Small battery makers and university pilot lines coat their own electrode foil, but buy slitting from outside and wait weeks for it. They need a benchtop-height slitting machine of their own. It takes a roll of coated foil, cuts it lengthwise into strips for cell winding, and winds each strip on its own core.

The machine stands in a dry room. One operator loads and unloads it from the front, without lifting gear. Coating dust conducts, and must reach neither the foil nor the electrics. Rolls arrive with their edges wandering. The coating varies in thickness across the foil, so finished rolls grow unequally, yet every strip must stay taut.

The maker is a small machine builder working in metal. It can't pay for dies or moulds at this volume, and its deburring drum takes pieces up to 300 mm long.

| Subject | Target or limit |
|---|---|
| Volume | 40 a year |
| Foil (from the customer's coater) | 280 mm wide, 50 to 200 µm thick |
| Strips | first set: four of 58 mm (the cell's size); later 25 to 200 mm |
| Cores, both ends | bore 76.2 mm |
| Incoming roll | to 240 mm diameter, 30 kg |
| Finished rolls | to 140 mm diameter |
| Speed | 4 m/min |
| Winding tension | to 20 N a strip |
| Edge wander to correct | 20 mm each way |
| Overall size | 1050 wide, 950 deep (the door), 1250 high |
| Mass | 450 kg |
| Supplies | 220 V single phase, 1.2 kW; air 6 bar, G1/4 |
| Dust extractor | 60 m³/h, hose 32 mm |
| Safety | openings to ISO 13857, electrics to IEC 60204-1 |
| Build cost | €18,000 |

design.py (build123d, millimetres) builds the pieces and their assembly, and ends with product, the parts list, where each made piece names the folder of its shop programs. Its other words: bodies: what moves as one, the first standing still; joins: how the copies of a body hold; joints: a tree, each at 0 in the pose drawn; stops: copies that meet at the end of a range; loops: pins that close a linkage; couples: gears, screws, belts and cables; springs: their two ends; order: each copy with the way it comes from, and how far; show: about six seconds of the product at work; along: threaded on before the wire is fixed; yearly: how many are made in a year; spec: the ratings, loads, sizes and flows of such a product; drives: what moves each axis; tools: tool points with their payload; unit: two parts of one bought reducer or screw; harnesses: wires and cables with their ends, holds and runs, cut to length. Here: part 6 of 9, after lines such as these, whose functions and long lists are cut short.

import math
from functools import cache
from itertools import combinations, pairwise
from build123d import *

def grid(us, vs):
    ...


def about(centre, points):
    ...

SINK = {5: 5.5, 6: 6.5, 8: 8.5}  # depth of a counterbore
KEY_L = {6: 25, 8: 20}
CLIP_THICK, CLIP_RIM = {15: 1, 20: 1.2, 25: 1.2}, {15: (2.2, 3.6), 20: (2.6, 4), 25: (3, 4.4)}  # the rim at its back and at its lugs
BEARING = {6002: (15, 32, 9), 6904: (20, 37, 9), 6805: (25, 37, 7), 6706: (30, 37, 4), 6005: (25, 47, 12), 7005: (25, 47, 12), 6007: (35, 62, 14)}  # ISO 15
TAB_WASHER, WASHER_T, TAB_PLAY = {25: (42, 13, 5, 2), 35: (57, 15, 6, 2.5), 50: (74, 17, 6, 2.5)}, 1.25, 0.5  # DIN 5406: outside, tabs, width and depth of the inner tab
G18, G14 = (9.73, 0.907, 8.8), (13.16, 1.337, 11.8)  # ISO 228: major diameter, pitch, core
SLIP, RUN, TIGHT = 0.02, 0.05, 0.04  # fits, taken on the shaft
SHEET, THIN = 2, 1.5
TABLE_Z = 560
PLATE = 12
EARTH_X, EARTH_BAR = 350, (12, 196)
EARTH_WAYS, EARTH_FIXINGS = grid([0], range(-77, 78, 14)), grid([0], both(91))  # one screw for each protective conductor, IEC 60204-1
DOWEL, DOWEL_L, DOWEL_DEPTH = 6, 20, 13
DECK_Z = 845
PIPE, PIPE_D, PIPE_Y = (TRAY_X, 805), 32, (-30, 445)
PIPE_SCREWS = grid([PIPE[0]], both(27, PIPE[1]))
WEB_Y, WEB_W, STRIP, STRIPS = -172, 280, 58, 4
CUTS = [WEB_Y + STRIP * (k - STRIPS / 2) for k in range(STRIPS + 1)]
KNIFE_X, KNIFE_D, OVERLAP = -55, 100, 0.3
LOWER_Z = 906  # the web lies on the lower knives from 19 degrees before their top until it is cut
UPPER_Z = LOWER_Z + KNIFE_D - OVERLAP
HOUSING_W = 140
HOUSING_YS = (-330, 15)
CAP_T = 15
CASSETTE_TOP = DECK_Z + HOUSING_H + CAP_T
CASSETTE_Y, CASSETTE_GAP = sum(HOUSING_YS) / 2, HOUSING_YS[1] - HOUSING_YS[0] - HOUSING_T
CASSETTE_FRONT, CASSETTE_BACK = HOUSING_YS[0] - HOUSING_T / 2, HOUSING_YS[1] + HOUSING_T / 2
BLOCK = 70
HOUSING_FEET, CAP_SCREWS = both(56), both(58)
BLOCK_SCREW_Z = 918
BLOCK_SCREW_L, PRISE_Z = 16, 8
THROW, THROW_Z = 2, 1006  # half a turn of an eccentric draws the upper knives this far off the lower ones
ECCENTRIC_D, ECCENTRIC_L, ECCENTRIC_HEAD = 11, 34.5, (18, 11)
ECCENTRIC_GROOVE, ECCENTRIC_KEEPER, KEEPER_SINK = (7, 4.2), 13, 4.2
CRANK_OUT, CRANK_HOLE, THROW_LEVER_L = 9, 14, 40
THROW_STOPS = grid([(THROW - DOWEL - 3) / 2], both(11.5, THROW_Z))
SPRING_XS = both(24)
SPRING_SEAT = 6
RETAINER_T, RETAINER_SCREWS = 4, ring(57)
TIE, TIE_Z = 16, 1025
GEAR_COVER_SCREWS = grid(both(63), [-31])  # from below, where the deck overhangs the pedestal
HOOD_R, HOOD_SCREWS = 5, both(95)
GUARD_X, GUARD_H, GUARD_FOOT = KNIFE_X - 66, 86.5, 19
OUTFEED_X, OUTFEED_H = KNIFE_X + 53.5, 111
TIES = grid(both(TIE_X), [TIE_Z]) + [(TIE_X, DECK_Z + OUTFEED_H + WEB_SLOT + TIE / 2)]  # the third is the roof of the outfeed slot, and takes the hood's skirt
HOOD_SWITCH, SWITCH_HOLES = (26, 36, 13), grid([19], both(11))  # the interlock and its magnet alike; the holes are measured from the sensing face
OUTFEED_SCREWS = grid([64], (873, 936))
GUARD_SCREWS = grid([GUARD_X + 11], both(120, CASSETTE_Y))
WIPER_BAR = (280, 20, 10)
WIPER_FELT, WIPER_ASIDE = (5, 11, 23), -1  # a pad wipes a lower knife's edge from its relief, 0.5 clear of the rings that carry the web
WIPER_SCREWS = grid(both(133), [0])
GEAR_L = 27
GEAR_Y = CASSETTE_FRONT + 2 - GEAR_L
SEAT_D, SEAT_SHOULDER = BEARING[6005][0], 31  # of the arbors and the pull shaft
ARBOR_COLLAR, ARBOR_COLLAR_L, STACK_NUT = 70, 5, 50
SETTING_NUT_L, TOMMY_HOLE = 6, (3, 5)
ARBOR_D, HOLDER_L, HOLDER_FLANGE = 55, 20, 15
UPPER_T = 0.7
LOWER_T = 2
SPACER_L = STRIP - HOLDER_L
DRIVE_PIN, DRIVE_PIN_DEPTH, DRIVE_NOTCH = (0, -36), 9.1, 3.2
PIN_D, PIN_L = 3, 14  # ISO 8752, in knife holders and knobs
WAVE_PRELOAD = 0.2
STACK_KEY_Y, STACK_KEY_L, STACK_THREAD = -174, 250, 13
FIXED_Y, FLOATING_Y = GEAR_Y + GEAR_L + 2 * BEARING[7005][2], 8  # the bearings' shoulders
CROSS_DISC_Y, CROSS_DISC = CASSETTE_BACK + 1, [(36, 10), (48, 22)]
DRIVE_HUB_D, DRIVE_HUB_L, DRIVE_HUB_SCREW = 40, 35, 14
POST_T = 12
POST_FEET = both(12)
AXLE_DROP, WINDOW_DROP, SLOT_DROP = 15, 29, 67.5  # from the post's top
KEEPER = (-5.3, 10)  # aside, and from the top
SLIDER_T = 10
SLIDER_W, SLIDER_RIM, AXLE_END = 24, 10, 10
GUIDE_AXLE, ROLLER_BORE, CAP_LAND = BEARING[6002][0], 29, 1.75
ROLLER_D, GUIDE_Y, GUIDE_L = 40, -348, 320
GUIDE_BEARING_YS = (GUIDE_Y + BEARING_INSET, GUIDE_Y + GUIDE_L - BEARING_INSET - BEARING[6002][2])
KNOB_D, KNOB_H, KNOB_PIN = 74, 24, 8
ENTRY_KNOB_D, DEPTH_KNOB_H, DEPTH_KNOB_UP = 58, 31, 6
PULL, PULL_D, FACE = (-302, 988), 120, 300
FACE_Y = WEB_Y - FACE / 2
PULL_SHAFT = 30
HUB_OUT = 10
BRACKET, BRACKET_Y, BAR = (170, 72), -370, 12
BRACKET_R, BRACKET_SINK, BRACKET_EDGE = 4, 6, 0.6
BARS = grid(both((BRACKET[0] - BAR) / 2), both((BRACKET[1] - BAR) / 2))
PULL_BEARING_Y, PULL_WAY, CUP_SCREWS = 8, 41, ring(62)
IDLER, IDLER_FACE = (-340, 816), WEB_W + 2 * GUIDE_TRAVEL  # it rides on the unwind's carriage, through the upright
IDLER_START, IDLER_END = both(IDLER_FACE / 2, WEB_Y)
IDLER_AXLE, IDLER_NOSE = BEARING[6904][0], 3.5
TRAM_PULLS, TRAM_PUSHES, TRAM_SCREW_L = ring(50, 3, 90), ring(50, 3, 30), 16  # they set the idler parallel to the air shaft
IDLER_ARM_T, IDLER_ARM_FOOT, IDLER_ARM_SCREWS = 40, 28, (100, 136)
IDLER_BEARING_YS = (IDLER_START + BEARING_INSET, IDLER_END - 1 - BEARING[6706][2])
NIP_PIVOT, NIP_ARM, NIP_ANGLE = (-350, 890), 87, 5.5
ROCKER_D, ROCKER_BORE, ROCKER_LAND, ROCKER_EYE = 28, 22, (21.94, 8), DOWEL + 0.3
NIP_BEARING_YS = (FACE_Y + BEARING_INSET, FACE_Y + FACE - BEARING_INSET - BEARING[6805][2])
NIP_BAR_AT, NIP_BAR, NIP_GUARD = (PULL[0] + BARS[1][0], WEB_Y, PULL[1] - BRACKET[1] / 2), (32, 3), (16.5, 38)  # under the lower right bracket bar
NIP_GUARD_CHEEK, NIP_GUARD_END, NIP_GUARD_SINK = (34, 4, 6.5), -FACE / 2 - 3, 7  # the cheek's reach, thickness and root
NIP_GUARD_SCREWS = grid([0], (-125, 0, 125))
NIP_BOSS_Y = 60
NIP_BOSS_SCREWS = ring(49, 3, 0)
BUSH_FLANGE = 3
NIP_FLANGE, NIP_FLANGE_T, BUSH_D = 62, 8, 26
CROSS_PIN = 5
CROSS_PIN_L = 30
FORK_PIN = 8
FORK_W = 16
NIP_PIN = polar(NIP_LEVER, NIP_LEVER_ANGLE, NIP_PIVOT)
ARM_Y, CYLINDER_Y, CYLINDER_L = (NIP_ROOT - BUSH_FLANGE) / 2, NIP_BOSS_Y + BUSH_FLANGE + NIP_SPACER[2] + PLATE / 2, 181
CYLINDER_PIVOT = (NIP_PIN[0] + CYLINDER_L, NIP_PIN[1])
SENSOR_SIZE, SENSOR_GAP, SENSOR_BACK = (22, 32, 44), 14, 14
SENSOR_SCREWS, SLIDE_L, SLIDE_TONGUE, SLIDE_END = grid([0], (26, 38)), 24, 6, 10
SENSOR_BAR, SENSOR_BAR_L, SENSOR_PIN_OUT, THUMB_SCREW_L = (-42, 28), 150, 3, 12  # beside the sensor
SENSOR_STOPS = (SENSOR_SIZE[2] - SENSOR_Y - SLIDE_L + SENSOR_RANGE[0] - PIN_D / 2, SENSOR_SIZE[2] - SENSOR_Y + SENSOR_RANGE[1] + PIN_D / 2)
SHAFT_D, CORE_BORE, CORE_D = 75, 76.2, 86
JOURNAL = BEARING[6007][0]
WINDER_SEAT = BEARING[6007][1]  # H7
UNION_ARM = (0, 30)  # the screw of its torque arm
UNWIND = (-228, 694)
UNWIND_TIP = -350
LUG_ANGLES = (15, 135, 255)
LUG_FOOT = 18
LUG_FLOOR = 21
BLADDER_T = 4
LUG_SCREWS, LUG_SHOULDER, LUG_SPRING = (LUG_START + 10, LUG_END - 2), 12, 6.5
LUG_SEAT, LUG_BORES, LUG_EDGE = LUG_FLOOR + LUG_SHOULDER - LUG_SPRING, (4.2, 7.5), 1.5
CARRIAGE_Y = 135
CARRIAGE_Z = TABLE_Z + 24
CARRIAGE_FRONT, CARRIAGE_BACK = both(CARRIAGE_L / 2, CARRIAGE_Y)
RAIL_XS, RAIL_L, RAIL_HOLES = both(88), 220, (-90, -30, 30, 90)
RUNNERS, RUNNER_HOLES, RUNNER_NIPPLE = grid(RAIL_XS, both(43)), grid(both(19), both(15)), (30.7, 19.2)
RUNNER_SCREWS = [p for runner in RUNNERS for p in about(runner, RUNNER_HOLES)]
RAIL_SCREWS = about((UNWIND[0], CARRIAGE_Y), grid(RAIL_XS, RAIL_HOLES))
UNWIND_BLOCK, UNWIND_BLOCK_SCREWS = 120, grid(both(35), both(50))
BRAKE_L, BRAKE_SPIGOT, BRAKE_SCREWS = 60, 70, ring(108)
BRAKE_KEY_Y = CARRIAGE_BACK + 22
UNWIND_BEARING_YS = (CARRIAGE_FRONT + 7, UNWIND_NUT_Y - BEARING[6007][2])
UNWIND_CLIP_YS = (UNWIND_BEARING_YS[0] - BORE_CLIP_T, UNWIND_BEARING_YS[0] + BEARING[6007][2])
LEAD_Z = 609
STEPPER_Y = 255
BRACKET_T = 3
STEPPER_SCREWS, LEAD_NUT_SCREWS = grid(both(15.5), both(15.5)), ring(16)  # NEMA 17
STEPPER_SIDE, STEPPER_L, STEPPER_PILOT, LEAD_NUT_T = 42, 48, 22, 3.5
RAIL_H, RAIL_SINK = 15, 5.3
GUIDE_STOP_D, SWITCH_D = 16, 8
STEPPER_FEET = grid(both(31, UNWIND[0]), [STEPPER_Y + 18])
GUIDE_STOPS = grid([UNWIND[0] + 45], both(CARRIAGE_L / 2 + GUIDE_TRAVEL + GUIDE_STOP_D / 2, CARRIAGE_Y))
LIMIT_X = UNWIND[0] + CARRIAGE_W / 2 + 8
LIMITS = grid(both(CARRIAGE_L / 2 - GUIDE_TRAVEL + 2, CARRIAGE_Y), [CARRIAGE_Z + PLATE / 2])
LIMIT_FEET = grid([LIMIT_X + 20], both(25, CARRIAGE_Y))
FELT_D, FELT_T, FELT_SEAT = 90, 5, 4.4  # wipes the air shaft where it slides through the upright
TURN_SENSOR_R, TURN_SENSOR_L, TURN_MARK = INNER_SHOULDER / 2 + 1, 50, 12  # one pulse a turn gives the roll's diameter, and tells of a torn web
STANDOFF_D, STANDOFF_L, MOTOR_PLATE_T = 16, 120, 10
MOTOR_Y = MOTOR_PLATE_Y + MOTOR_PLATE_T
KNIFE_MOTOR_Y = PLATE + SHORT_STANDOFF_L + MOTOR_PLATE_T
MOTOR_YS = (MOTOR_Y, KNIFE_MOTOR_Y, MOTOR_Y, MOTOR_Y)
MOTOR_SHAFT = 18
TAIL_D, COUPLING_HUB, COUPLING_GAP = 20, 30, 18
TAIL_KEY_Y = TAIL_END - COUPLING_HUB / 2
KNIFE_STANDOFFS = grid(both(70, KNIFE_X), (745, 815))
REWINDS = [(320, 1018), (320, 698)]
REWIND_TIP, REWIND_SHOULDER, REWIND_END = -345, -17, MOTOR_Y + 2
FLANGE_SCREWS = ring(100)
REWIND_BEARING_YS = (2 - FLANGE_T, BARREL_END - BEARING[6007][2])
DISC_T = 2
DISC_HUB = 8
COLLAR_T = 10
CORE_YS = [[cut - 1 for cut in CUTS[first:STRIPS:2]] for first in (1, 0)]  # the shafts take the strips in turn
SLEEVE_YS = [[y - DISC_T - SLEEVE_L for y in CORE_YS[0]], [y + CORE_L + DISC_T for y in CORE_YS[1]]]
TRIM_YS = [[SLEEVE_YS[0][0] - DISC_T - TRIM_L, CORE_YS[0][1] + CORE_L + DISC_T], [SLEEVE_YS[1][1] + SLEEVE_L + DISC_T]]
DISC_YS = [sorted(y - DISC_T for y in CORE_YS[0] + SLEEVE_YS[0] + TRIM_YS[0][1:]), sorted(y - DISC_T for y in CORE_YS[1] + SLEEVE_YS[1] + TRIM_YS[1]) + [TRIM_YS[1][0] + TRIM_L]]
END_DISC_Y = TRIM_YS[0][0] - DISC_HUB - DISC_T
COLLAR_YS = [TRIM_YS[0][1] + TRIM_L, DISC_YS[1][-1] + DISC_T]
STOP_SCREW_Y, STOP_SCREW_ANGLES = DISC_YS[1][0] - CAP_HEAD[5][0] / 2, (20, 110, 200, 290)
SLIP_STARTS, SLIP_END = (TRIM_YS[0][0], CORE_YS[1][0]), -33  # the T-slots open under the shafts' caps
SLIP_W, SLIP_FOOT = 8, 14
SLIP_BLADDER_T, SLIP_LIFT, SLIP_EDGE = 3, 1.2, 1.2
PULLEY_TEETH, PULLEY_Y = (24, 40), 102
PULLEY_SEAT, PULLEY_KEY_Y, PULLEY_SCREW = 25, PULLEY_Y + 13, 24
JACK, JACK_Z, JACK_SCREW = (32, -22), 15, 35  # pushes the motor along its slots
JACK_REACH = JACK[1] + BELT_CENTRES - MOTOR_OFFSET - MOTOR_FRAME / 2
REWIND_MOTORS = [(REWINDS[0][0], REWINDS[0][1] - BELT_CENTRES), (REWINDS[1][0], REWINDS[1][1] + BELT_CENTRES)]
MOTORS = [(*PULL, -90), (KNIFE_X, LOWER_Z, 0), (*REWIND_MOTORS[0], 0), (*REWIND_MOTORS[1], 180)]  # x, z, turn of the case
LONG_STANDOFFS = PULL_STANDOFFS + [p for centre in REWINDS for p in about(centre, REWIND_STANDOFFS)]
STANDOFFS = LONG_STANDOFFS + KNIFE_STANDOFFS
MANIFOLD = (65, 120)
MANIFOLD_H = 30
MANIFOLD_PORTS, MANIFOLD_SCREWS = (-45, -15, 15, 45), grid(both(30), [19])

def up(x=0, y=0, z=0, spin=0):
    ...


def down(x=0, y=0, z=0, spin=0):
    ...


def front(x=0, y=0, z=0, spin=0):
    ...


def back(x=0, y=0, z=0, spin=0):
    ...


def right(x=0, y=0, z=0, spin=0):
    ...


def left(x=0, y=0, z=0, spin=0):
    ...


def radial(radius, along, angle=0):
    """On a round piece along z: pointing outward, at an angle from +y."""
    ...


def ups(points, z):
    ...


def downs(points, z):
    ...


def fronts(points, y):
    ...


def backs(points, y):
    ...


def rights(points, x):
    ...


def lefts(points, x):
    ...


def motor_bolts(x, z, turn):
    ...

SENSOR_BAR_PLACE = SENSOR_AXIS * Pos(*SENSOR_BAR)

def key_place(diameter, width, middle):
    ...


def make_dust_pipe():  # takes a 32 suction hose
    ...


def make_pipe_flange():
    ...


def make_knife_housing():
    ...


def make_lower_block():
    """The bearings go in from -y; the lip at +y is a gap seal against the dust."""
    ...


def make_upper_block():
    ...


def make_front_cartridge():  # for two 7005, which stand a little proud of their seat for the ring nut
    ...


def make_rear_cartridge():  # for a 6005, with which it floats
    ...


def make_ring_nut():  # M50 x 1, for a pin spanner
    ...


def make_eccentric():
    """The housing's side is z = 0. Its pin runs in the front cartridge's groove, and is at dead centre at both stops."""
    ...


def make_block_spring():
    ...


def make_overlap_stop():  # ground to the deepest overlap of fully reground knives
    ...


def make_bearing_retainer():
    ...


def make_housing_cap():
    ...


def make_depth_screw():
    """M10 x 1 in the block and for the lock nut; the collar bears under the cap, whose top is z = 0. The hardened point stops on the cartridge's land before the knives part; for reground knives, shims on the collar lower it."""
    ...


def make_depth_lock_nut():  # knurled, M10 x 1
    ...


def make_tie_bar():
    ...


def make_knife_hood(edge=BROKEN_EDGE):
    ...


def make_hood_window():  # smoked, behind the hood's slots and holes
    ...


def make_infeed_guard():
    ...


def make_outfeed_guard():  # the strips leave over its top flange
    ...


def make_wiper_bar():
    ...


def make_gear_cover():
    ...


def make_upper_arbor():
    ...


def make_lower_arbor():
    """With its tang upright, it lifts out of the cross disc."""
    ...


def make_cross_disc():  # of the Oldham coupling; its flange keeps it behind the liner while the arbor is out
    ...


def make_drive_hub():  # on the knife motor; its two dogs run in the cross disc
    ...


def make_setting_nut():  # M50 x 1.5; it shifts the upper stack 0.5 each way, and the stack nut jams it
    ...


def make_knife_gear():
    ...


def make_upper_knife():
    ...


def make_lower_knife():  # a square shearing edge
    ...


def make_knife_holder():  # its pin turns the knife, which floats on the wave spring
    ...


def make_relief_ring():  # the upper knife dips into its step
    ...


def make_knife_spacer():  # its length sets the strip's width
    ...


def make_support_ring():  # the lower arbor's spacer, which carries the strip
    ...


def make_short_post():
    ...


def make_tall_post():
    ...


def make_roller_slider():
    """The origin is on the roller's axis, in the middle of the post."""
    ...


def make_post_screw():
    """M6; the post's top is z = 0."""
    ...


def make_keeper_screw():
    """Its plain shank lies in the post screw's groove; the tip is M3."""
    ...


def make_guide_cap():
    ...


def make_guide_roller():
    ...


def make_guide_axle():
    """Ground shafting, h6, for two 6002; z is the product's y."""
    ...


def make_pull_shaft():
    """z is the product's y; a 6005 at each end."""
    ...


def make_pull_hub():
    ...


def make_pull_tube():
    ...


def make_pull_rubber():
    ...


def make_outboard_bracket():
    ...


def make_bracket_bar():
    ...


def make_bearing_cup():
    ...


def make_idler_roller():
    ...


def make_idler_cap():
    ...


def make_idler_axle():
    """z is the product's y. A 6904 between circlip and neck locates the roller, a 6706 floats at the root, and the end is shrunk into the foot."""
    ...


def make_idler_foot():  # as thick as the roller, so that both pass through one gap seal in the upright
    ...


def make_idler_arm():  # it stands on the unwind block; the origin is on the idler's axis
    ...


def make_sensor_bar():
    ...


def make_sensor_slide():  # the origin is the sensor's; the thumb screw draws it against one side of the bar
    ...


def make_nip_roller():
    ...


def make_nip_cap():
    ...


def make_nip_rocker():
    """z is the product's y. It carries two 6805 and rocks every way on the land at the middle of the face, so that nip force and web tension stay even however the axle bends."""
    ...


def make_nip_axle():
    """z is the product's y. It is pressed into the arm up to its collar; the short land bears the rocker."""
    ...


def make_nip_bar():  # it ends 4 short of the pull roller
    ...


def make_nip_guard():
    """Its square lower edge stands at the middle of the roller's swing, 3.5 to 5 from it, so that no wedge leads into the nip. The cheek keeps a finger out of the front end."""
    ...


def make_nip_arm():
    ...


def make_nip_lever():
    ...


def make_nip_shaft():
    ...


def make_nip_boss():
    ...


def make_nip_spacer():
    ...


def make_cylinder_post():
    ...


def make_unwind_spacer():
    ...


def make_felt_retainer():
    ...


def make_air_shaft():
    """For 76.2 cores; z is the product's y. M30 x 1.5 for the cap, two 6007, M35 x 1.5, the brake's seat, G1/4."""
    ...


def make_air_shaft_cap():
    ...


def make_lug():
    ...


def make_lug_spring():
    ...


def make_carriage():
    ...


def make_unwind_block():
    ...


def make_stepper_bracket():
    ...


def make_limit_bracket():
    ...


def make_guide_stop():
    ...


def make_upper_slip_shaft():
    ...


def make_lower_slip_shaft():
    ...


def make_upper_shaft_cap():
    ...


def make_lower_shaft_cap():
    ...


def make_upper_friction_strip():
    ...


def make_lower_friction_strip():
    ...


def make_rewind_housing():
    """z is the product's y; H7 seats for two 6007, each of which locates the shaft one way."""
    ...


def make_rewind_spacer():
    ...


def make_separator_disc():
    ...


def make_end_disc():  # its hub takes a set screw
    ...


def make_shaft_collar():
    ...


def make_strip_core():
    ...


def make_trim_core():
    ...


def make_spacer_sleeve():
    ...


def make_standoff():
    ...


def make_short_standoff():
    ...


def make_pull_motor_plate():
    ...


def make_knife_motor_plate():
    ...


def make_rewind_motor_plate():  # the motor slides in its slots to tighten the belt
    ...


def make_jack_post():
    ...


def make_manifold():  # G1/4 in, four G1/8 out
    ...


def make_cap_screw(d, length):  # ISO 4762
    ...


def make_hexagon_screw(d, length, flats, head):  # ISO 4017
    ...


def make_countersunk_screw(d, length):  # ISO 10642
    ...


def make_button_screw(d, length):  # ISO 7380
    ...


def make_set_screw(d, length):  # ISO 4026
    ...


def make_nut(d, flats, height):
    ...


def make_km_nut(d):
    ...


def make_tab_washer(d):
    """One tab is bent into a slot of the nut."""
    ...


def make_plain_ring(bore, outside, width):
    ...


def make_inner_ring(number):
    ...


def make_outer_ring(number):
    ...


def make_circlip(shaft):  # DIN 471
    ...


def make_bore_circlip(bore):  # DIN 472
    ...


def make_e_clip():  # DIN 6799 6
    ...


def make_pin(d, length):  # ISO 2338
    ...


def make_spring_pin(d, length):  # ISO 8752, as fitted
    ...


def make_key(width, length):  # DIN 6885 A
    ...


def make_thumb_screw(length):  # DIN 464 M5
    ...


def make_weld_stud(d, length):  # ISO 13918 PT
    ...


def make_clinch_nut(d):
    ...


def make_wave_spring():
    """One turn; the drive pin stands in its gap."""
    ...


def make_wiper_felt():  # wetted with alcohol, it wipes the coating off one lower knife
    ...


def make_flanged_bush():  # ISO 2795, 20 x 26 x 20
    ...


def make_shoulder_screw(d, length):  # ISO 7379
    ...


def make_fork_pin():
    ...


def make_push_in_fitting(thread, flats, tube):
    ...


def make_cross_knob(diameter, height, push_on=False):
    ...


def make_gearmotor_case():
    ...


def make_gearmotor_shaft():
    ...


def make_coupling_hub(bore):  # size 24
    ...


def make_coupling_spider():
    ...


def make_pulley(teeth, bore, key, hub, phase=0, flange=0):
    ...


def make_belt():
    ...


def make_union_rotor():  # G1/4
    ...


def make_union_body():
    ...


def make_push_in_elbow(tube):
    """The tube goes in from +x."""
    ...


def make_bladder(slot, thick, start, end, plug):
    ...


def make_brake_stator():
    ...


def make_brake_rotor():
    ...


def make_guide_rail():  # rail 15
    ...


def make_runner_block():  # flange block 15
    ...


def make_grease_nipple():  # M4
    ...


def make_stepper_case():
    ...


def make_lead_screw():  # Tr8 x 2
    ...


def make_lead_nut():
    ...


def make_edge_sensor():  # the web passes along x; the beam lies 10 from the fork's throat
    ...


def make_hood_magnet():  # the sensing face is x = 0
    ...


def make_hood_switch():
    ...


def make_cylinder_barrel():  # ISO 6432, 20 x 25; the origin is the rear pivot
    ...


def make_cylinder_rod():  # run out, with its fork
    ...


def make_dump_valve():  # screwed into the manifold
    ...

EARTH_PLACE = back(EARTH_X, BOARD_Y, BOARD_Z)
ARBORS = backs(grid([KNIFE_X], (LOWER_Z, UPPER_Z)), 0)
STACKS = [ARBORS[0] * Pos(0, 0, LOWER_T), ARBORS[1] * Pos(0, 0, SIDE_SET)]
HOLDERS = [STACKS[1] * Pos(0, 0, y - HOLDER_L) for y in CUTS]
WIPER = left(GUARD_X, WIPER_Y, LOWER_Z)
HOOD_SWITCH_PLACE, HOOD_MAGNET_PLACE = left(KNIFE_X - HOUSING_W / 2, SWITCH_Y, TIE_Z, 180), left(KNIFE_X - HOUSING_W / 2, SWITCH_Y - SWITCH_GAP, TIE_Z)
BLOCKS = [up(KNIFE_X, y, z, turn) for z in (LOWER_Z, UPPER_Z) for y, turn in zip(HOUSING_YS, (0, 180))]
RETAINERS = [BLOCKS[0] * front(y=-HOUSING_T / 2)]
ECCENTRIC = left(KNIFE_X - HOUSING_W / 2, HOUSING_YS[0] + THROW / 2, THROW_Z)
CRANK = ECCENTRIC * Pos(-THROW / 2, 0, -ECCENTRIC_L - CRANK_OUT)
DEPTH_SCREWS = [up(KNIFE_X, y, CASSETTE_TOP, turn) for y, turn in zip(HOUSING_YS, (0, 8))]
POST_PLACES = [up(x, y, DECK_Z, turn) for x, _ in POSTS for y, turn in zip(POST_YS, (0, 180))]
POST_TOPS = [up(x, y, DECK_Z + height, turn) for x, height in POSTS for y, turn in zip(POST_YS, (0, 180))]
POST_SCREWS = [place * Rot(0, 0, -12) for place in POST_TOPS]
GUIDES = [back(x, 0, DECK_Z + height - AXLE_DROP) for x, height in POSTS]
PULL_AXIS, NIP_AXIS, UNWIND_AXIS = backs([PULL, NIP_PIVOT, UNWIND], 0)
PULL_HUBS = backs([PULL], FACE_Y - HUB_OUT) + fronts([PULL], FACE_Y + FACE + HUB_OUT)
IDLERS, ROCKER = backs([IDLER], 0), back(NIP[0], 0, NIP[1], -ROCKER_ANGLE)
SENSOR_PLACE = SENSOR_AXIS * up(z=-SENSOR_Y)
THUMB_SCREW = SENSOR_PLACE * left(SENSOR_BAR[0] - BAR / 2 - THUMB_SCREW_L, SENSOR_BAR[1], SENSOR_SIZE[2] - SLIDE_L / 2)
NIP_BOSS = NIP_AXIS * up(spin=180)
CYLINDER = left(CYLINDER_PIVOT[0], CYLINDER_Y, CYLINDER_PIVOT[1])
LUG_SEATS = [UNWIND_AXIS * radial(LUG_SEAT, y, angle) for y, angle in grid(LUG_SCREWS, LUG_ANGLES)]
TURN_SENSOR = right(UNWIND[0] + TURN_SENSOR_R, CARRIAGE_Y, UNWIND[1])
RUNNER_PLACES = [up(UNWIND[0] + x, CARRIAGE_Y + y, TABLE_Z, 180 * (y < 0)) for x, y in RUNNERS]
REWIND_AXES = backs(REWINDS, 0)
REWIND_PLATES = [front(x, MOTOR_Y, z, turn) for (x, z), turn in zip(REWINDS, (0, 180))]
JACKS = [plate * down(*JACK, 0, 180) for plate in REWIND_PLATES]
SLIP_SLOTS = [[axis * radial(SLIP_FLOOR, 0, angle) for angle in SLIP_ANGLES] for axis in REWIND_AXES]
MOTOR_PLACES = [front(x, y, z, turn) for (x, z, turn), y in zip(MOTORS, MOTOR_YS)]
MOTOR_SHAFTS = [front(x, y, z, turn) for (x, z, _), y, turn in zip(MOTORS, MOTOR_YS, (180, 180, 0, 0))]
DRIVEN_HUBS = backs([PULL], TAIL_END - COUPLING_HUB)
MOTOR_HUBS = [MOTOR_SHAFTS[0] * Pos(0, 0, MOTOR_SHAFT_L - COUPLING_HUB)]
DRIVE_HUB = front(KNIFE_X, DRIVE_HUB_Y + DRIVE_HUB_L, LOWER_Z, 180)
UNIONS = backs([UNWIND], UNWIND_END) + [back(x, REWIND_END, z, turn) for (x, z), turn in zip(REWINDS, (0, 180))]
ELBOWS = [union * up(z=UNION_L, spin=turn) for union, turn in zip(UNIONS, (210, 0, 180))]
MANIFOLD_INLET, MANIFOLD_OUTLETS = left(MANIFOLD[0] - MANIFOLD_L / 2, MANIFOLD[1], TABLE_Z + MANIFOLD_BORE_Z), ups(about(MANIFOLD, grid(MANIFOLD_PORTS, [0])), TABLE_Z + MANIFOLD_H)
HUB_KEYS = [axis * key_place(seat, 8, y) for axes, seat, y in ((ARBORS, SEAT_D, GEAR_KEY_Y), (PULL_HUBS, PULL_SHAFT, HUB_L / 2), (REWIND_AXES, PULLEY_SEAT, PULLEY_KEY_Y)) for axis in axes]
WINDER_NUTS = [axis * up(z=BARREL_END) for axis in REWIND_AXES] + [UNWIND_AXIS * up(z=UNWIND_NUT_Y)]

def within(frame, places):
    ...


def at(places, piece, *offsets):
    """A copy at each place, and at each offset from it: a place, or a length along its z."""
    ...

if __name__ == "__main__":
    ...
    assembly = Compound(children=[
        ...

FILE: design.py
        *at(backs([PIPE], PIPE_Y[0]), make_dust_pipe()),  # Dust pipe
        *at(backs([PIPE], KNIFE_MOTOR_Y), make_pipe_flange()),  # Pipe flange
        *at(backs(PIPE_SCREWS, KNIFE_MOTOR_Y + SHEET), make_button_screw(4, 12)),  # Pipe screw
        *at(ups(grid([KNIFE_X], HOUSING_YS), DECK_Z), make_knife_housing()),  # Knife housing
        *at(downs(about((KNIFE_X, 0), grid(HOUSING_FEET, HOUSING_YS)), DECK_Z - PLATE), make_countersunk_screw(8, 25)),  # Housing screw
        *at([up(KNIFE_X + x, CASSETTE_Y, z) for x, z in TIES], make_tie_bar()),  # Tie bar
        *at([up(KNIFE_X)], make_cap_screw(6, 35), *fronts(TIES, CASSETTE_FRONT + SINK[6]), *backs(TIES, CASSETTE_BACK - SINK[6])),  # Tie screw
        *at(BLOCKS[:2], make_lower_block()),  # Lower block
        *at(BLOCKS[2:], make_upper_block()),  # Upper block
        *at(rights(grid(HOUSING_YS, [BLOCK_SCREW_Z]), KNIFE_X + (BLOCK - RUN) / 2 + BLOCK_SCREW_L), make_set_screw(8, BLOCK_SCREW_L)),  # Block set screw
        *at(BLOCKS[:2], make_block_spring(), *ups(grid(SPRING_XS, [0]), BLOCK / 2 - SPRING_SEAT)),  # Block spring
        *at(BLOCKS[:2], make_overlap_stop(), BLOCK / 2),  # Overlap stop
        *at(RETAINERS, make_bearing_retainer()),  # Bearing retainer
        *at(RETAINERS, make_countersunk_screw(4, 10), *ups(RETAINER_SCREWS, RETAINER_T)),  # Retainer screw
        front(KNIFE_X, 0, UPPER_Z) * make_front_cartridge(),  # Front cartridge-1
        ARBORS[1] * make_rear_cartridge(),  # Rear cartridge-1
        front(KNIFE_X, GEAR_Y + GEAR_L, UPPER_Z) * make_ring_nut(),  # Ring nut-1
        *at(ARBORS[1:], make_bore_circlip(BEARING[6005][1]), FLOATING_Y + BEARING[6005][2]),  # Cartridge circlip
        ECCENTRIC * make_eccentric(),  # Eccentric-1
        CRANK * make_pin(DOWEL, DOWEL_L),  # Eccentric pin-1
        ECCENTRIC * front(0, ECCENTRIC_HEAD[0] / 2, ECCENTRIC_HEAD[1] / 2) * make_pin(DOWEL, THROW_LEVER_L),  # Eccentric lever-1
        *at(lefts(about((HOUSING_YS[0], 0), THROW_STOPS), KNIFE_X - (HOUSING_W - PIN_L) / 2) + within(SENSOR_BAR_PLACE, rights(grid([0], SENSOR_STOPS), BAR / 2 + SENSOR_PIN_OUT - PIN_L)), make_spring_pin(PIN_D, PIN_L)),  # Stop pin
        front(KNIFE_X - HOUSING_W / 2 + ECCENTRIC_KEEPER, CASSETTE_FRONT + KEEPER_SINK, THROW_Z) * make_cap_screw(4, 8),  # Eccentric screw-1
        ARBORS[0] * make_lower_arbor(),  # Lower arbor-1
        ARBORS[1] * make_upper_arbor(),  # Upper arbor-1
        *at(ARBORS, make_inner_ring(7005), GEAR_Y + GEAR_L, GEAR_Y + GEAR_L + BEARING[7005][2]),  # Fixed bearing inner
        *at(ARBORS, make_outer_ring(7005), GEAR_Y + GEAR_L, GEAR_Y + GEAR_L + BEARING[7005][2]),  # Fixed bearing outer
        *at(ARBORS, make_inner_ring(6005), FLOATING_Y),  # Floating bearing inner
        *at(ARBORS, make_outer_ring(6005), FLOATING_Y),  # Floating bearing outer
        *at([axis * up(z=FLOATING_Y) for axis in ARBORS] + [PULL_AXIS * up(z=PULL_BEARING_Y)], make_circlip(SEAT_D), BEARING[6005][2]),  # Shaft circlip
        *at(ARBORS, make_knife_gear(), GEAR_Y),  # Knife gear
        *at(HUB_KEYS, make_key(8, KEY_L[8])),  # Hub key
        *at(ARBORS, make_tab_washer(SEAT_D), down(z=GEAR_Y, spin=180)),  # Gear tab washer
        *at(ARBORS, make_km_nut(SEAT_D), down(z=GEAR_Y - WASHER_T)),  # Gear nut
        *at(ARBORS, make_key(6, STACK_KEY_L), key_place(ARBOR_D, 6, STACK_KEY_Y)),  # Stack key
        *at(ARBORS[:1], make_relief_ring(), *[y + LOWER_T - HOLDER_L for y in CUTS]),  # Relief ring
        *at(ARBORS[:1], make_lower_knife(), *CUTS),  # Lower knife
        *at(HOLDERS[:1], make_setting_nut(), -SETTING_NUT_L),  # Setting nut
        *at(HOLDERS, make_knife_holder()),  # Knife holder
        *at(HOLDERS, make_spring_pin(PIN_D, PIN_L), up(*DRIVE_PIN, HOLDER_FLANGE - DRIVE_PIN_DEPTH)),  # Knife pin
        *at(HOLDERS, make_wave_spring(), HOLDER_FLANGE - WAVE_PRELOAD),  # Knife spring
        *at(ARBORS[1:], make_upper_knife(), *[y - UPPER_T for y in CUTS]),  # Upper knife
        *at(STACKS[:1], make_support_ring(), *CUTS),  # Support ring

        *at(STACKS[1:], make_knife_spacer(), *CUTS),  # Knife spacer
        *at(STACKS, make_tab_washer(STACK_NUT), CUTS[-1] + SPACER_L),  # Stack tab washer
        *at(STACKS, make_km_nut(STACK_NUT), CUTS[-1] + SPACER_L + WASHER_T),  # Stack nut
        *at(ups(grid([KNIFE_X], HOUSING_YS), CASSETTE_TOP - CAP_T), make_housing_cap()),  # Housing cap
        *at(ups(about((KNIFE_X, 0), grid(CAP_SCREWS, HOUSING_YS)), CASSETTE_TOP - SINK[6]), make_cap_screw(6, 20)),  # Cap screw
        *at(DEPTH_SCREWS, make_depth_screw()),  # Depth screw
        *at(DEPTH_SCREWS, make_depth_lock_nut()),  # Depth lock nut
        *at(DEPTH_SCREWS, make_cross_knob(KNOB_D, DEPTH_KNOB_H, push_on=True), DEPTH_KNOB_UP),  # Depth knob
        up(KNIFE_X, CASSETTE_FRONT, DECK_Z) * make_gear_cover(),  # Gear cover-1
        *at(downs(about((KNIFE_X, CASSETTE_FRONT), GEAR_COVER_SCREWS), DECK_Z - PLATE), make_countersunk_screw(6, 25)),  # Gear cover screw
        up(KNIFE_X, CASSETTE_Y, CASSETTE_TOP) * make_knife_hood(),  # Knife hood-1
        down(KNIFE_X, CASSETTE_Y, CASSETTE_TOP - THIN) * make_hood_window(),  # Hood window-1
        *at([up(KNIFE_X, CASSETTE_Y)], make_button_screw(5, 10), *lefts(grid(HOOD_SCREWS, [TIE_Z]), -HOUSING_W / 2), *rights(grid(HOOD_SCREWS, [TIES[2][1]]), HOUSING_W / 2)),  # Hood screw
        HOOD_SWITCH_PLACE * make_hood_switch(),  # Hood switch-1
        *at([HOOD_SWITCH_PLACE], make_cap_screw(4, 20), *ups(SWITCH_HOLES, HOOD_SWITCH[2])),  # Hood switch screw
        HOOD_MAGNET_PLACE * make_hood_magnet(),  # Hood magnet-1
        *at([HOOD_MAGNET_PLACE], make_weld_stud(4, 20), *ups(SWITCH_HOLES, 0)),  # Hood stud
        *at([HOOD_MAGNET_PLACE], make_nut(4, 7, 3.2), *ups(SWITCH_HOLES, HOOD_SWITCH[2])),  # Hood stud nut
        up(GUARD_X, CASSETTE_Y, DECK_Z) * make_infeed_guard(),  # Infeed guard-1
        *at(ups(GUARD_SCREWS, DECK_Z + THIN) + [WIPER * place for place in downs(WIPER_SCREWS, -THIN)], make_clinch_nut(4)),  # Guard nut
        *at(downs(GUARD_SCREWS, DECK_Z - PLATE), make_countersunk_screw(4, 16)),  # Guard screw
        up(OUTFEED_X, CASSETTE_Y, DECK_Z) * make_outfeed_guard(),  # Outfeed guard-1
        *at([up(KNIFE_X, CASSETTE_Y)], make_button_screw(4, 8), *backs(OUTFEED_SCREWS, THIN - CASSETTE_GAP / 2), *fronts(OUTFEED_SCREWS, CASSETTE_GAP / 2 - THIN)),  # Outfeed guard screw
        WIPER * make_wiper_bar(),  # Wiper bar-1
        *at([left(GUARD_X, y + WIPER_ASIDE, LOWER_Z) for y in CUTS], make_wiper_felt()),  # Wiper felt
        *at([WIPER], make_button_screw(4, 16), *ups(WIPER_SCREWS, WIPER_BAR[2])),  # Wiper screw

        *at(POST_PLACES[:2] + POST_PLACES[4:], make_short_post()),  # Short post
        *at(POST_PLACES[2:4], make_tall_post()),  # Tall post
        *at(POST_PLACES, make_countersunk_screw(5, 25), *downs(grid(POST_FEET, [0]), -PLATE)),  # Post foot screw
        *at(POST_TOPS, make_roller_slider(), -AXLE_DROP),  # Roller slider
        *at(POST_TOPS, make_set_screw(4, 5), up(0, (POST_T + SLIDER_T) / 2, SLIDER_RIM - RUN / 2 - AXLE_DROP)),  # Axle set screw
        *at(POST_SCREWS, make_post_screw()),  # Post screw
        *at(POST_TOPS, make_keeper_screw(), front(KEEPER[0], -POST_T / 2, -KEEPER[1])),  # Keeper screw
        *at(POST_SCREWS[:2], make_cross_knob(ENTRY_KNOB_D, KNOB_H)),  # Entry knob
        *at(POST_SCREWS[2:], make_cross_knob(KNOB_D, KNOB_H)),  # Exit knob
        *at(POST_SCREWS, make_spring_pin(PIN_D, PIN_L), right(-PIN_L / 2, 0, KNOB_PIN)),  # Post knob pin
        *at(GUIDES, make_guide_axle()),  # Guide axle
        *at(GUIDES, make_guide_roller()),  # Guide roller
        *at(GUIDES, make_inner_ring(6002), *GUIDE_BEARING_YS),  # Guide bearing inner
        *at(GUIDES, make_outer_ring(6002), *GUIDE_BEARING_YS),  # Guide bearing outer
        *at(GUIDES, make_circlip(GUIDE_AXLE), GUIDE_BEARING_YS[0] - CLIP_THICK[GUIDE_AXLE], GUIDE_BEARING_YS[1] + BEARING[6002][2]),  # Guide circlip
        *at(GUIDES, make_guide_cap(), GUIDE_Y, down(z=GUIDE_Y + GUIDE_L)),  # Guide cap

        PULL_AXIS * make_pull_shaft(),  # Pull shaft-1
        *at(PULL_HUBS, make_pull_hub()),  # Pull hub
        *at([hub * radial((PULL_SHAFT - RUN) / 2 + 10, HUB_OUT / 2, 90) for hub in PULL_HUBS] + [DRIVE_HUB * radial(MOTOR_SHAFT / 2 + 10, DRIVE_HUB_SCREW, 90)], make_set_screw(6, 10)),  # Hub set screw
        *at([PULL_AXIS], make_pull_tube(), FACE_Y),  # Pull tube
        *at([PULL_AXIS], make_pull_rubber(), FACE_Y),  # Pull rubber
        *at([PULL_AXIS], make_inner_ring(6005), BRACKET_Y, PULL_BEARING_Y),  # Pull bearing inner
        *at([PULL_AXIS], make_outer_ring(6005), BRACKET_Y, PULL_BEARING_Y),  # Pull bearing outer
        *at([PULL_AXIS], make_bearing_cup(), PLATE),  # Bearing cup
        *at([PULL_AXIS], make_cap_screw(5, 20), *ups(CUP_SCREWS, 2 * PLATE)),  # Cup screw
        *at(fronts([PULL], BRACKET_Y), make_outboard_bracket()),  # Outboard bracket
        *at(fronts(about(PULL, BARS), 0), make_bracket_bar()),  # Bracket bar
        *at(fronts(about(PULL, BARS), BRACKET_Y + BRACKET_SINK), make_cap_screw(5, 16)),  # Bracket screw
        *at(backs(about(PULL, BARS), PLATE) + [SENSOR_BAR_PLACE * down(z=-PLATE)] + within(EARTH_PLACE, ups(EARTH_FIXINGS, EARTH_BAR[0])), make_cap_screw(5, 25)),  # Bar screw
        *at(IDLERS, make_idler_axle()),  # Idler axle
        *at(IDLERS, make_idler_roller()),  # Idler roller
        *at(IDLERS, make_inner_ring(6904), IDLER_BEARING_YS[0]),  # Idler bearing inner
        *at(IDLERS, make_outer_ring(6904), IDLER_BEARING_YS[0]),  # Idler bearing outer
        *at(IDLERS, make_inner_ring(6706), IDLER_BEARING_YS[1]),  # Idler root bearing inner
        *at(IDLERS, make_outer_ring(6706), IDLER_BEARING_YS[1]),  # Idler root bearing outer
        *at(IDLERS, make_circlip(IDLER_AXLE), IDLER_BEARING_YS[0] - CLIP_THICK[IDLER_AXLE]),  # Idler circlip
        *at(IDLERS, make_idler_cap(), IDLER_START),  # Idler cap
        IDLERS[0] * make_idler_foot(),  # Idler foot-1
        up(IDLER[0], CARRIAGE_FRONT, IDLER[1]) * make_idler_arm(),  # Idler arm-1
        *at(IDLERS, make_cap_screw(6, 45), *ups(TRAM_PULLS, CARRIAGE_FRONT + IDLER_ARM_T - SINK[6])),  # Idler screw
        *at(IDLERS, make_set_screw(8, TRAM_SCREW_L), *ups(TRAM_PUSHES, CARRIAGE_FRONT + TRAM_SCREW_L)),  # Tram set screw
        *at([up(IDLER[0] + x, CARRIAGE_FRONT + IDLER_ARM_T / 2, UNWIND[1] + UNWIND_BLOCK / 2) for x in IDLER_ARM_SCREWS], make_cap_screw(8, 45), IDLER_ARM_FOOT),  # Idler arm screw
        ROCKER * make_nip_axle(),  # Nip axle-1
        ROCKER * make_nip_rocker(),  # Nip rocker-1
        ROCKER * right(-ROCKER_D / 2, 0, WEB_Y) * make_pin(DOWEL, ROCKER_D),  # Rocker pin-1
        ROCKER * make_nip_roller(),  # Nip roller-1
        *at([ROCKER], make_inner_ring(6805), *NIP_BEARING_YS),  # Nip bearing inner
        *at([ROCKER], make_outer_ring(6805), *NIP_BEARING_YS),  # Nip bearing outer
        *at([ROCKER], make_nip_cap(), FACE_Y, down(z=FACE_Y + FACE)),  # Nip cap
        *at([up(*NIP_BAR_AT)], make_nip_bar(), -NIP_BAR[1]),  # Nip bar
        *at([up(*NIP_BAR_AT)], make_nip_guard(), -NIP_BAR[1]),  # Nip guard
        *at([up(*NIP_BAR_AT)], make_cap_screw(4, 40), *downs(NIP_GUARD_SCREWS, NIP_GUARD_SINK - NIP_BAR[1] - NIP_GUARD[1])),  # Nip guard screw
        *at(fronts([NIP_PIVOT], ARM_Y), make_nip_arm()),  # Nip arm
        NIP_AXIS * make_nip_shaft(),  # Nip shaft-1
        *at([NIP_AXIS], make_nip_spacer(), NIP_BOSS_Y + BUSH_FLANGE),  # Nip spacer
        *at(fronts([NIP_PIVOT], CYLINDER_Y), make_nip_lever()),  # Nip lever
        *at([NIP_AXIS], make_spring_pin(CROSS_PIN, CROSS_PIN_L), radial(-CROSS_PIN_L / 2, ARM_Y), radial(-CROSS_PIN_L / 2, CYLINDER_Y, 90)),  # Nip pin
        NIP_BOSS * make_nip_boss(),  # Nip boss-1
        *at([NIP_AXIS], make_flanged_bush(), down(), NIP_BOSS_Y),  # Nip bush
        *at([NIP_BOSS], make_cap_screw(5, 16), *ups(NIP_BOSS_SCREWS, PLATE + NIP_FLANGE_T)),  # Nip boss screw
        CYLINDER * make_cylinder_barrel(),  # Nip cylinder-1
        CYLINDER * make_cylinder_rod(),  # Nip cylinder rod-1
        *at(backs([NIP_PIN], CYLINDER_Y + FORK_W / 2), make_fork_pin()),  # Fork pin
        *at(fronts([NIP_PIN], CYLINDER_Y - FORK_W / 2 - 0.1), make_e_clip()),  # Fork pin clip
        *at(backs([CYLINDER_PIVOT], PLATE), make_cylinder_post()),  # Cylinder post
        *at(backs([CYLINDER_PIVOT], CYLINDER_Y - FORK_W / 2), make_shoulder_screw(FORK_PIN, FORK_W)),  # Shoulder screw
        SENSOR_BAR_PLACE * make_sensor_bar(),  # Sensor bar-1
        SENSOR_PLACE * make_sensor_slide(),  # Sensor slide-1
        THUMB_SCREW * make_thumb_screw(THUMB_SCREW_L),  # Thumb screw-1
        SENSOR_PLACE * make_edge_sensor(),  # Edge sensor-1
        *at([SENSOR_PLACE], make_cap_screw(4, 12), *backs(SENSOR_SCREWS, SENSOR_SIZE[1] / 2 + SLIDE_TONGUE)),  # Edge sensor screw

        UNWIND_AXIS * make_air_shaft(),  # Air shaft-1
        *at([UNWIND_AXIS], make_air_shaft_cap(), UNWIND_TIP),  # Air shaft cap
        *at([UNWIND_AXIS], make_bladder(LUG_FOOT, BLADDER_T, LUG_SCREWS[0] + 4, LUG_SCREWS[1] - 4, 10), *[radial(LUG_FLOOR, 0, angle) for angle in LUG_ANGLES]),  # Bladder
        *at([UNWIND_AXIS], make_lug(), *[radial(LUG_FLOOR + BLADDER_T, 0, angle) for angle in LUG_ANGLES]),  # Lug
        *at(LUG_SEATS, make_lug_spring()),  # Lug spring
        *at(LUG_SEATS, make_shoulder_screw(4, LUG_SHOULDER), LUG_FLOOR - LUG_SEAT),  # Lug screw
        *at([UNWIND_AXIS], make_inner_ring(6007), *UNWIND_BEARING_YS),  # Unwind bearing inner
        *at([UNWIND_AXIS], make_outer_ring(6007), *UNWIND_BEARING_YS),  # Unwind bearing outer
        *at([UNWIND_AXIS], make_bore_circlip(WINDER_SEAT), *UNWIND_CLIP_YS),  # Unwind circlip
        *at([UNWIND_AXIS], make_unwind_spacer(), UNWIND_BEARING_YS[0] + BEARING[6007][2]),  # Unwind spacer
        *at([UNWIND_AXIS], make_brake_stator(), CARRIAGE_BACK),  # Brake stator
        *at([UNWIND_AXIS], make_brake_rotor(), CARRIAGE_BACK),  # Brake rotor
        *at([UNWIND_AXIS], make_cap_screw(6, 70), *ups(BRAKE_SCREWS, CARRIAGE_BACK + BRAKE_L)),  # Brake screw
        up(UNWIND[0], CARRIAGE_Y, UNWIND[1]) * make_unwind_block(),  # Unwind block-1
        TURN_SENSOR * make_pin(SWITCH_D, TURN_SENSOR_L),  # Turn sensor-1
        *at([UNWIND_AXIS], make_plain_ring(SHAFT_D, FELT_D, FELT_T), PLATE - FELT_SEAT),  # Felt ring
        *at([UNWIND_AXIS], make_felt_retainer(), PLATE),  # Felt retainer
        up(UNWIND[0], CARRIAGE_Y, CARRIAGE_Z) * make_carriage(),  # Carriage-1
        *at([up(UNWIND[0], CARRIAGE_Y)], make_countersunk_screw(8, 30), *downs(UNWIND_BLOCK_SCREWS, CARRIAGE_Z)),  # Unwind block screw
        *at([up(UNWIND[0] + x, CARRIAGE_Y, TABLE_Z) for x in RAIL_XS], make_guide_rail()),  # Guide rail
        *at(ups(RAIL_SCREWS, TABLE_Z + RAIL_H - RAIL_SINK), make_cap_screw(4, 20)),  # Rail screw
        *at(RUNNER_PLACES, make_runner_block()),  # Runner block
        *at(RUNNER_PLACES, make_grease_nipple(), back(0, *RUNNER_NIPPLE)),  # Runner nipple
        *at([up(UNWIND[0], CARRIAGE_Y)], make_cap_screw(5, 20), *ups(RUNNER_SCREWS, CARRIAGE_Z + PLATE)),  # Runner screw
        front(UNWIND[0], STEPPER_Y, LEAD_Z) * make_stepper_case(),  # Guide motor-1
        front(UNWIND[0], STEPPER_Y, LEAD_Z) * make_lead_screw(),  # Lead screw-1
        back(UNWIND[0], CARRIAGE_BACK, LEAD_Z) * make_lead_nut(),  # Lead nut-1
        *at(backs(about((UNWIND[0], LEAD_Z), LEAD_NUT_SCREWS), CARRIAGE_BACK + LEAD_NUT_T), make_cap_screw(3, 10)),  # Lead nut screw
        up(UNWIND[0], STEPPER_Y, TABLE_Z) * make_stepper_bracket(),  # Stepper bracket-1
        *at(fronts(about((UNWIND[0], LEAD_Z), STEPPER_SCREWS), STEPPER_Y - BRACKET_T), make_cap_screw(3, 8)),  # Stepper screw
        up(LIMIT_X, CARRIAGE_Y, TABLE_Z) * make_limit_bracket(),  # Limit bracket-1
        *at(ups(STEPPER_FEET + LIMIT_FEET, TABLE_Z + BRACKET_T), make_cap_screw(5, 12)),  # Bracket foot screw
        *at(rights(LIMITS, LIMIT_X - 7), make_pin(SWITCH_D, 30)),  # Proximity switch
        *at(lefts(LIMITS, LIMIT_X) + rights(LIMITS, LIMIT_X + BRACKET_T) + [right(UNWIND[0] + UNWIND_BLOCK / 2, CARRIAGE_Y, UNWIND[1])], make_nut(SWITCH_D, 13, 4)),  # Proximity switch nut
        *at(ups(GUIDE_STOPS, TABLE_Z), make_guide_stop()),  # Guide stop
        *at(ups(GUIDE_STOPS, CARRIAGE_Z + PLATE), make_cap_screw(6, 45)),  # Guide stop screw

        REWIND_AXES[0] * make_upper_slip_shaft(),  # Upper slip shaft-1
        REWIND_AXES[1] * make_lower_slip_shaft(),  # Lower slip shaft-1
        *at(REWIND_AXES[:1], make_upper_shaft_cap(), REWIND_TIP),  # Upper shaft cap

        *at(REWIND_AXES[1:], make_lower_shaft_cap(), REWIND_TIP),  # Lower shaft cap
        *at(SLIP_SLOTS[0], make_bladder(SLIP_FOOT, SLIP_BLADDER_T, SLIP_STARTS[0], SLIP_END, 4)),  # Upper bladder
        *at(SLIP_SLOTS[1], make_bladder(SLIP_FOOT, SLIP_BLADDER_T, SLIP_STARTS[1], SLIP_END, 4)),  # Lower bladder
        *at(SLIP_SLOTS[0], make_upper_friction_strip(), SLIP_BLADDER_T),  # Upper friction strip
        *at(SLIP_SLOTS[1], make_lower_friction_strip(), SLIP_BLADDER_T),  # Lower friction strip
        *at(REWIND_AXES, make_rewind_housing()),  # Rewind housing
        *at(REWIND_AXES, make_cap_screw(6, 20), *ups(FLANGE_SCREWS, PLATE)),  # Flange screw
        *at(REWIND_AXES, make_inner_ring(6007), *REWIND_BEARING_YS),  # Rewind bearing inner
        *at(REWIND_AXES, make_outer_ring(6007), *REWIND_BEARING_YS),  # Rewind bearing outer
        *at(REWIND_AXES, make_rewind_spacer(), REWIND_BEARING_YS[0] + BEARING[6007][2]),  # Rewind spacer
        *at(WINDER_NUTS, make_tab_washer(JOURNAL)),  # Winder tab washer
        *at(WINDER_NUTS, make_km_nut(JOURNAL), WASHER_T),  # Winder nut
        *at([axis * Pos(0, 0, y) for axis, y in zip(REWIND_AXES, COLLAR_YS)], make_shaft_collar()),  # Shaft collar
        *at([axis * radial(SHAFT_D / 2 + 12, y + COLLAR_T / 2) for axis, y in zip(REWIND_AXES, COLLAR_YS)], make_set_screw(6, 12)),  # Collar set screw
        *at([axis * Pos(0, 0, y) for axis, ys in zip(REWIND_AXES, DISC_YS) for y in ys], make_separator_disc()),  # Separator disc
        *at([axis * Pos(0, 0, y) for axis, ys in zip(REWIND_AXES, CORE_YS) for y in ys], make_strip_core()),  # Strip core
        *at([axis * Pos(0, 0, y) for axis, ys in zip(REWIND_AXES, SLEEVE_YS) for y in ys], make_spacer_sleeve()),  # Spacer sleeve
        *at([axis * Pos(0, 0, y) for axis, ys in zip(REWIND_AXES, TRIM_YS) for y in ys], make_trim_core()),  # Trim core
        *at(REWIND_AXES[:1], make_end_disc(), END_DISC_Y),  # End disc
        *at(REWIND_AXES[:1], make_set_screw(4, 6), radial(SHAFT_D / 2 + 6, END_DISC_Y + DISC_T + DISC_HUB / 2, 270)),  # End disc set screw
        *at(REWIND_AXES[1:], make_cap_screw(5, 10), *[radial(SHAFT_D / 2 - 0.5, STOP_SCREW_Y, angle) for angle in STOP_SCREW_ANGLES]),  # Disc stop screw
        *at(REWIND_AXES, make_pulley(PULLEY_TEETH[1], PULLEY_SEAT, 8, 44), PULLEY_Y),  # Shaft pulley
        *at(backs(REWIND_MOTORS, PULLEY_Y), make_pulley(PULLEY_TEETH[0], MOTOR_SHAFT, 6, 32, 0.5, flange=1.5)),  # Motor pulley
        *at(REWIND_AXES, make_set_screw(5, 8), radial(PULLEY_SEAT / 2 + 8, PULLEY_Y + PULLEY_SCREW, 90)),  # Shaft pulley set screw
        *at(backs(REWIND_MOTORS, PULLEY_Y), make_set_screw(5, 6), radial(MOTOR_SHAFT / 2 + 6, PULLEY_SCREW, 90)),  # Motor pulley set screw
        *at([back(x, PULLEY_Y + 2.5, z, turn) for (x, z), turn in zip(REWINDS, (0, 180))], make_belt()),  # Timing belt
        *at(UNIONS, make_union_rotor()),  # Union rotor
        *at(UNIONS, make_union_body()),  # Union body
        *at(ELBOWS, make_push_in_elbow(6)),  # Union elbow
        *at(UNIONS, make_cap_screw(5, 10), up(*UNION_ARM)),  # Union screw

        *at(backs(LONG_STANDOFFS, PLATE), make_standoff()),  # Standoff
        *at(backs(KNIFE_STANDOFFS, PLATE), make_short_standoff()),  # Short standoff
        *at(fronts([*STANDOFFS, CYLINDER_PIVOT], 0), make_countersunk_screw(6, 25)),  # Standoff screw
        *at(backs(LONG_STANDOFFS, MOTOR_Y) + backs(KNIFE_STANDOFFS, KNIFE_MOTOR_Y), make_cap_screw(6, 20)),  # Motor plate screw
        *at(fronts([PULL], MOTOR_Y), make_pull_motor_plate()),  # Pull motor plate
        front(KNIFE_X, KNIFE_MOTOR_Y, LOWER_Z) * make_knife_motor_plate(),  # Knife motor plate-1
        *at(REWIND_PLATES, make_rewind_motor_plate()),  # Rewind motor plate
        *at(JACKS, make_jack_post()),  # Jack post
        *at(JACKS, make_cap_screw(5, 16), down(z=-MOTOR_PLATE_T)),  # Jack post screw
        *at(JACKS, make_hexagon_screw(5, JACK_SCREW, 8, 3.5), back(0, JACK_SCREW - JACK_REACH, JACK_Z)),  # Jack screw
        *at(JACKS, make_nut(5, 8, 4.7), back(0, BAR / 2, JACK_Z)),  # Jack nut
        *at(MOTOR_PLACES[:2], make_gearmotor_case()),  # Line gearmotor
        *at(MOTOR_SHAFTS[:2], make_gearmotor_shaft()),  # Line gearmotor shaft
        *at(MOTOR_PLACES[2:], make_gearmotor_case()),  # Rewind gearmotor
        *at(MOTOR_SHAFTS[2:], make_gearmotor_shaft()),  # Rewind gearmotor shaft
        *at([place for motor, y in zip(MOTORS, MOTOR_YS) for place in fronts(motor_bolts(*motor), y - MOTOR_PLATE_T)], make_button_screw(8, 20)),  # Motor screw
        *at([PULL_AXIS * key_place(TAIL_D, 6, TAIL_KEY_Y), UNWIND_AXIS * key_place(TAIL_D, 6, BRAKE_KEY_Y)], make_key(6, KEY_L[6])),  # Tail key
        *at(DRIVEN_HUBS, make_coupling_hub(TAIL_D)),  # Driven hub
        *at(MOTOR_HUBS, make_coupling_hub(MOTOR_SHAFT)),  # Motor hub
        *at(DRIVEN_HUBS, make_coupling_spider(), COUPLING_HUB),  # Coupling spider
        *at([hub * radial(bore / 2 + 16, COUPLING_HUB / 2, 90) for hub, bore in zip(DRIVEN_HUBS + MOTOR_HUBS, (TAIL_D, MOTOR_SHAFT))], make_set_screw(5, 16)),  # Coupling set screw
        DRIVE_HUB * make_drive_hub(),  # Drive hub-1
        *at(ARBORS[:1], make_cross_disc(), CROSS_DISC_Y),  # Cross disc

        up(*MANIFOLD, TABLE_Z) * make_manifold(),  # Manifold-1
        *at(ups(about(MANIFOLD, MANIFOLD_SCREWS), TABLE_Z + MANIFOLD_H), make_cap_screw(5, 40)),  # Manifold screw
        MANIFOLD_OUTLETS[0] * make_dump_valve(),  # Nip dump valve-1
        MANIFOLD_OUTLETS[1] * make_push_in_fitting(G18, 14, 6),  # Check valve-1
        *at(MANIFOLD_OUTLETS[2:], make_push_in_fitting(G18, 13, 6)),  # Branch fitting
        MANIFOLD_INLET * make_push_in_elbow(8),  # Main elbow-1
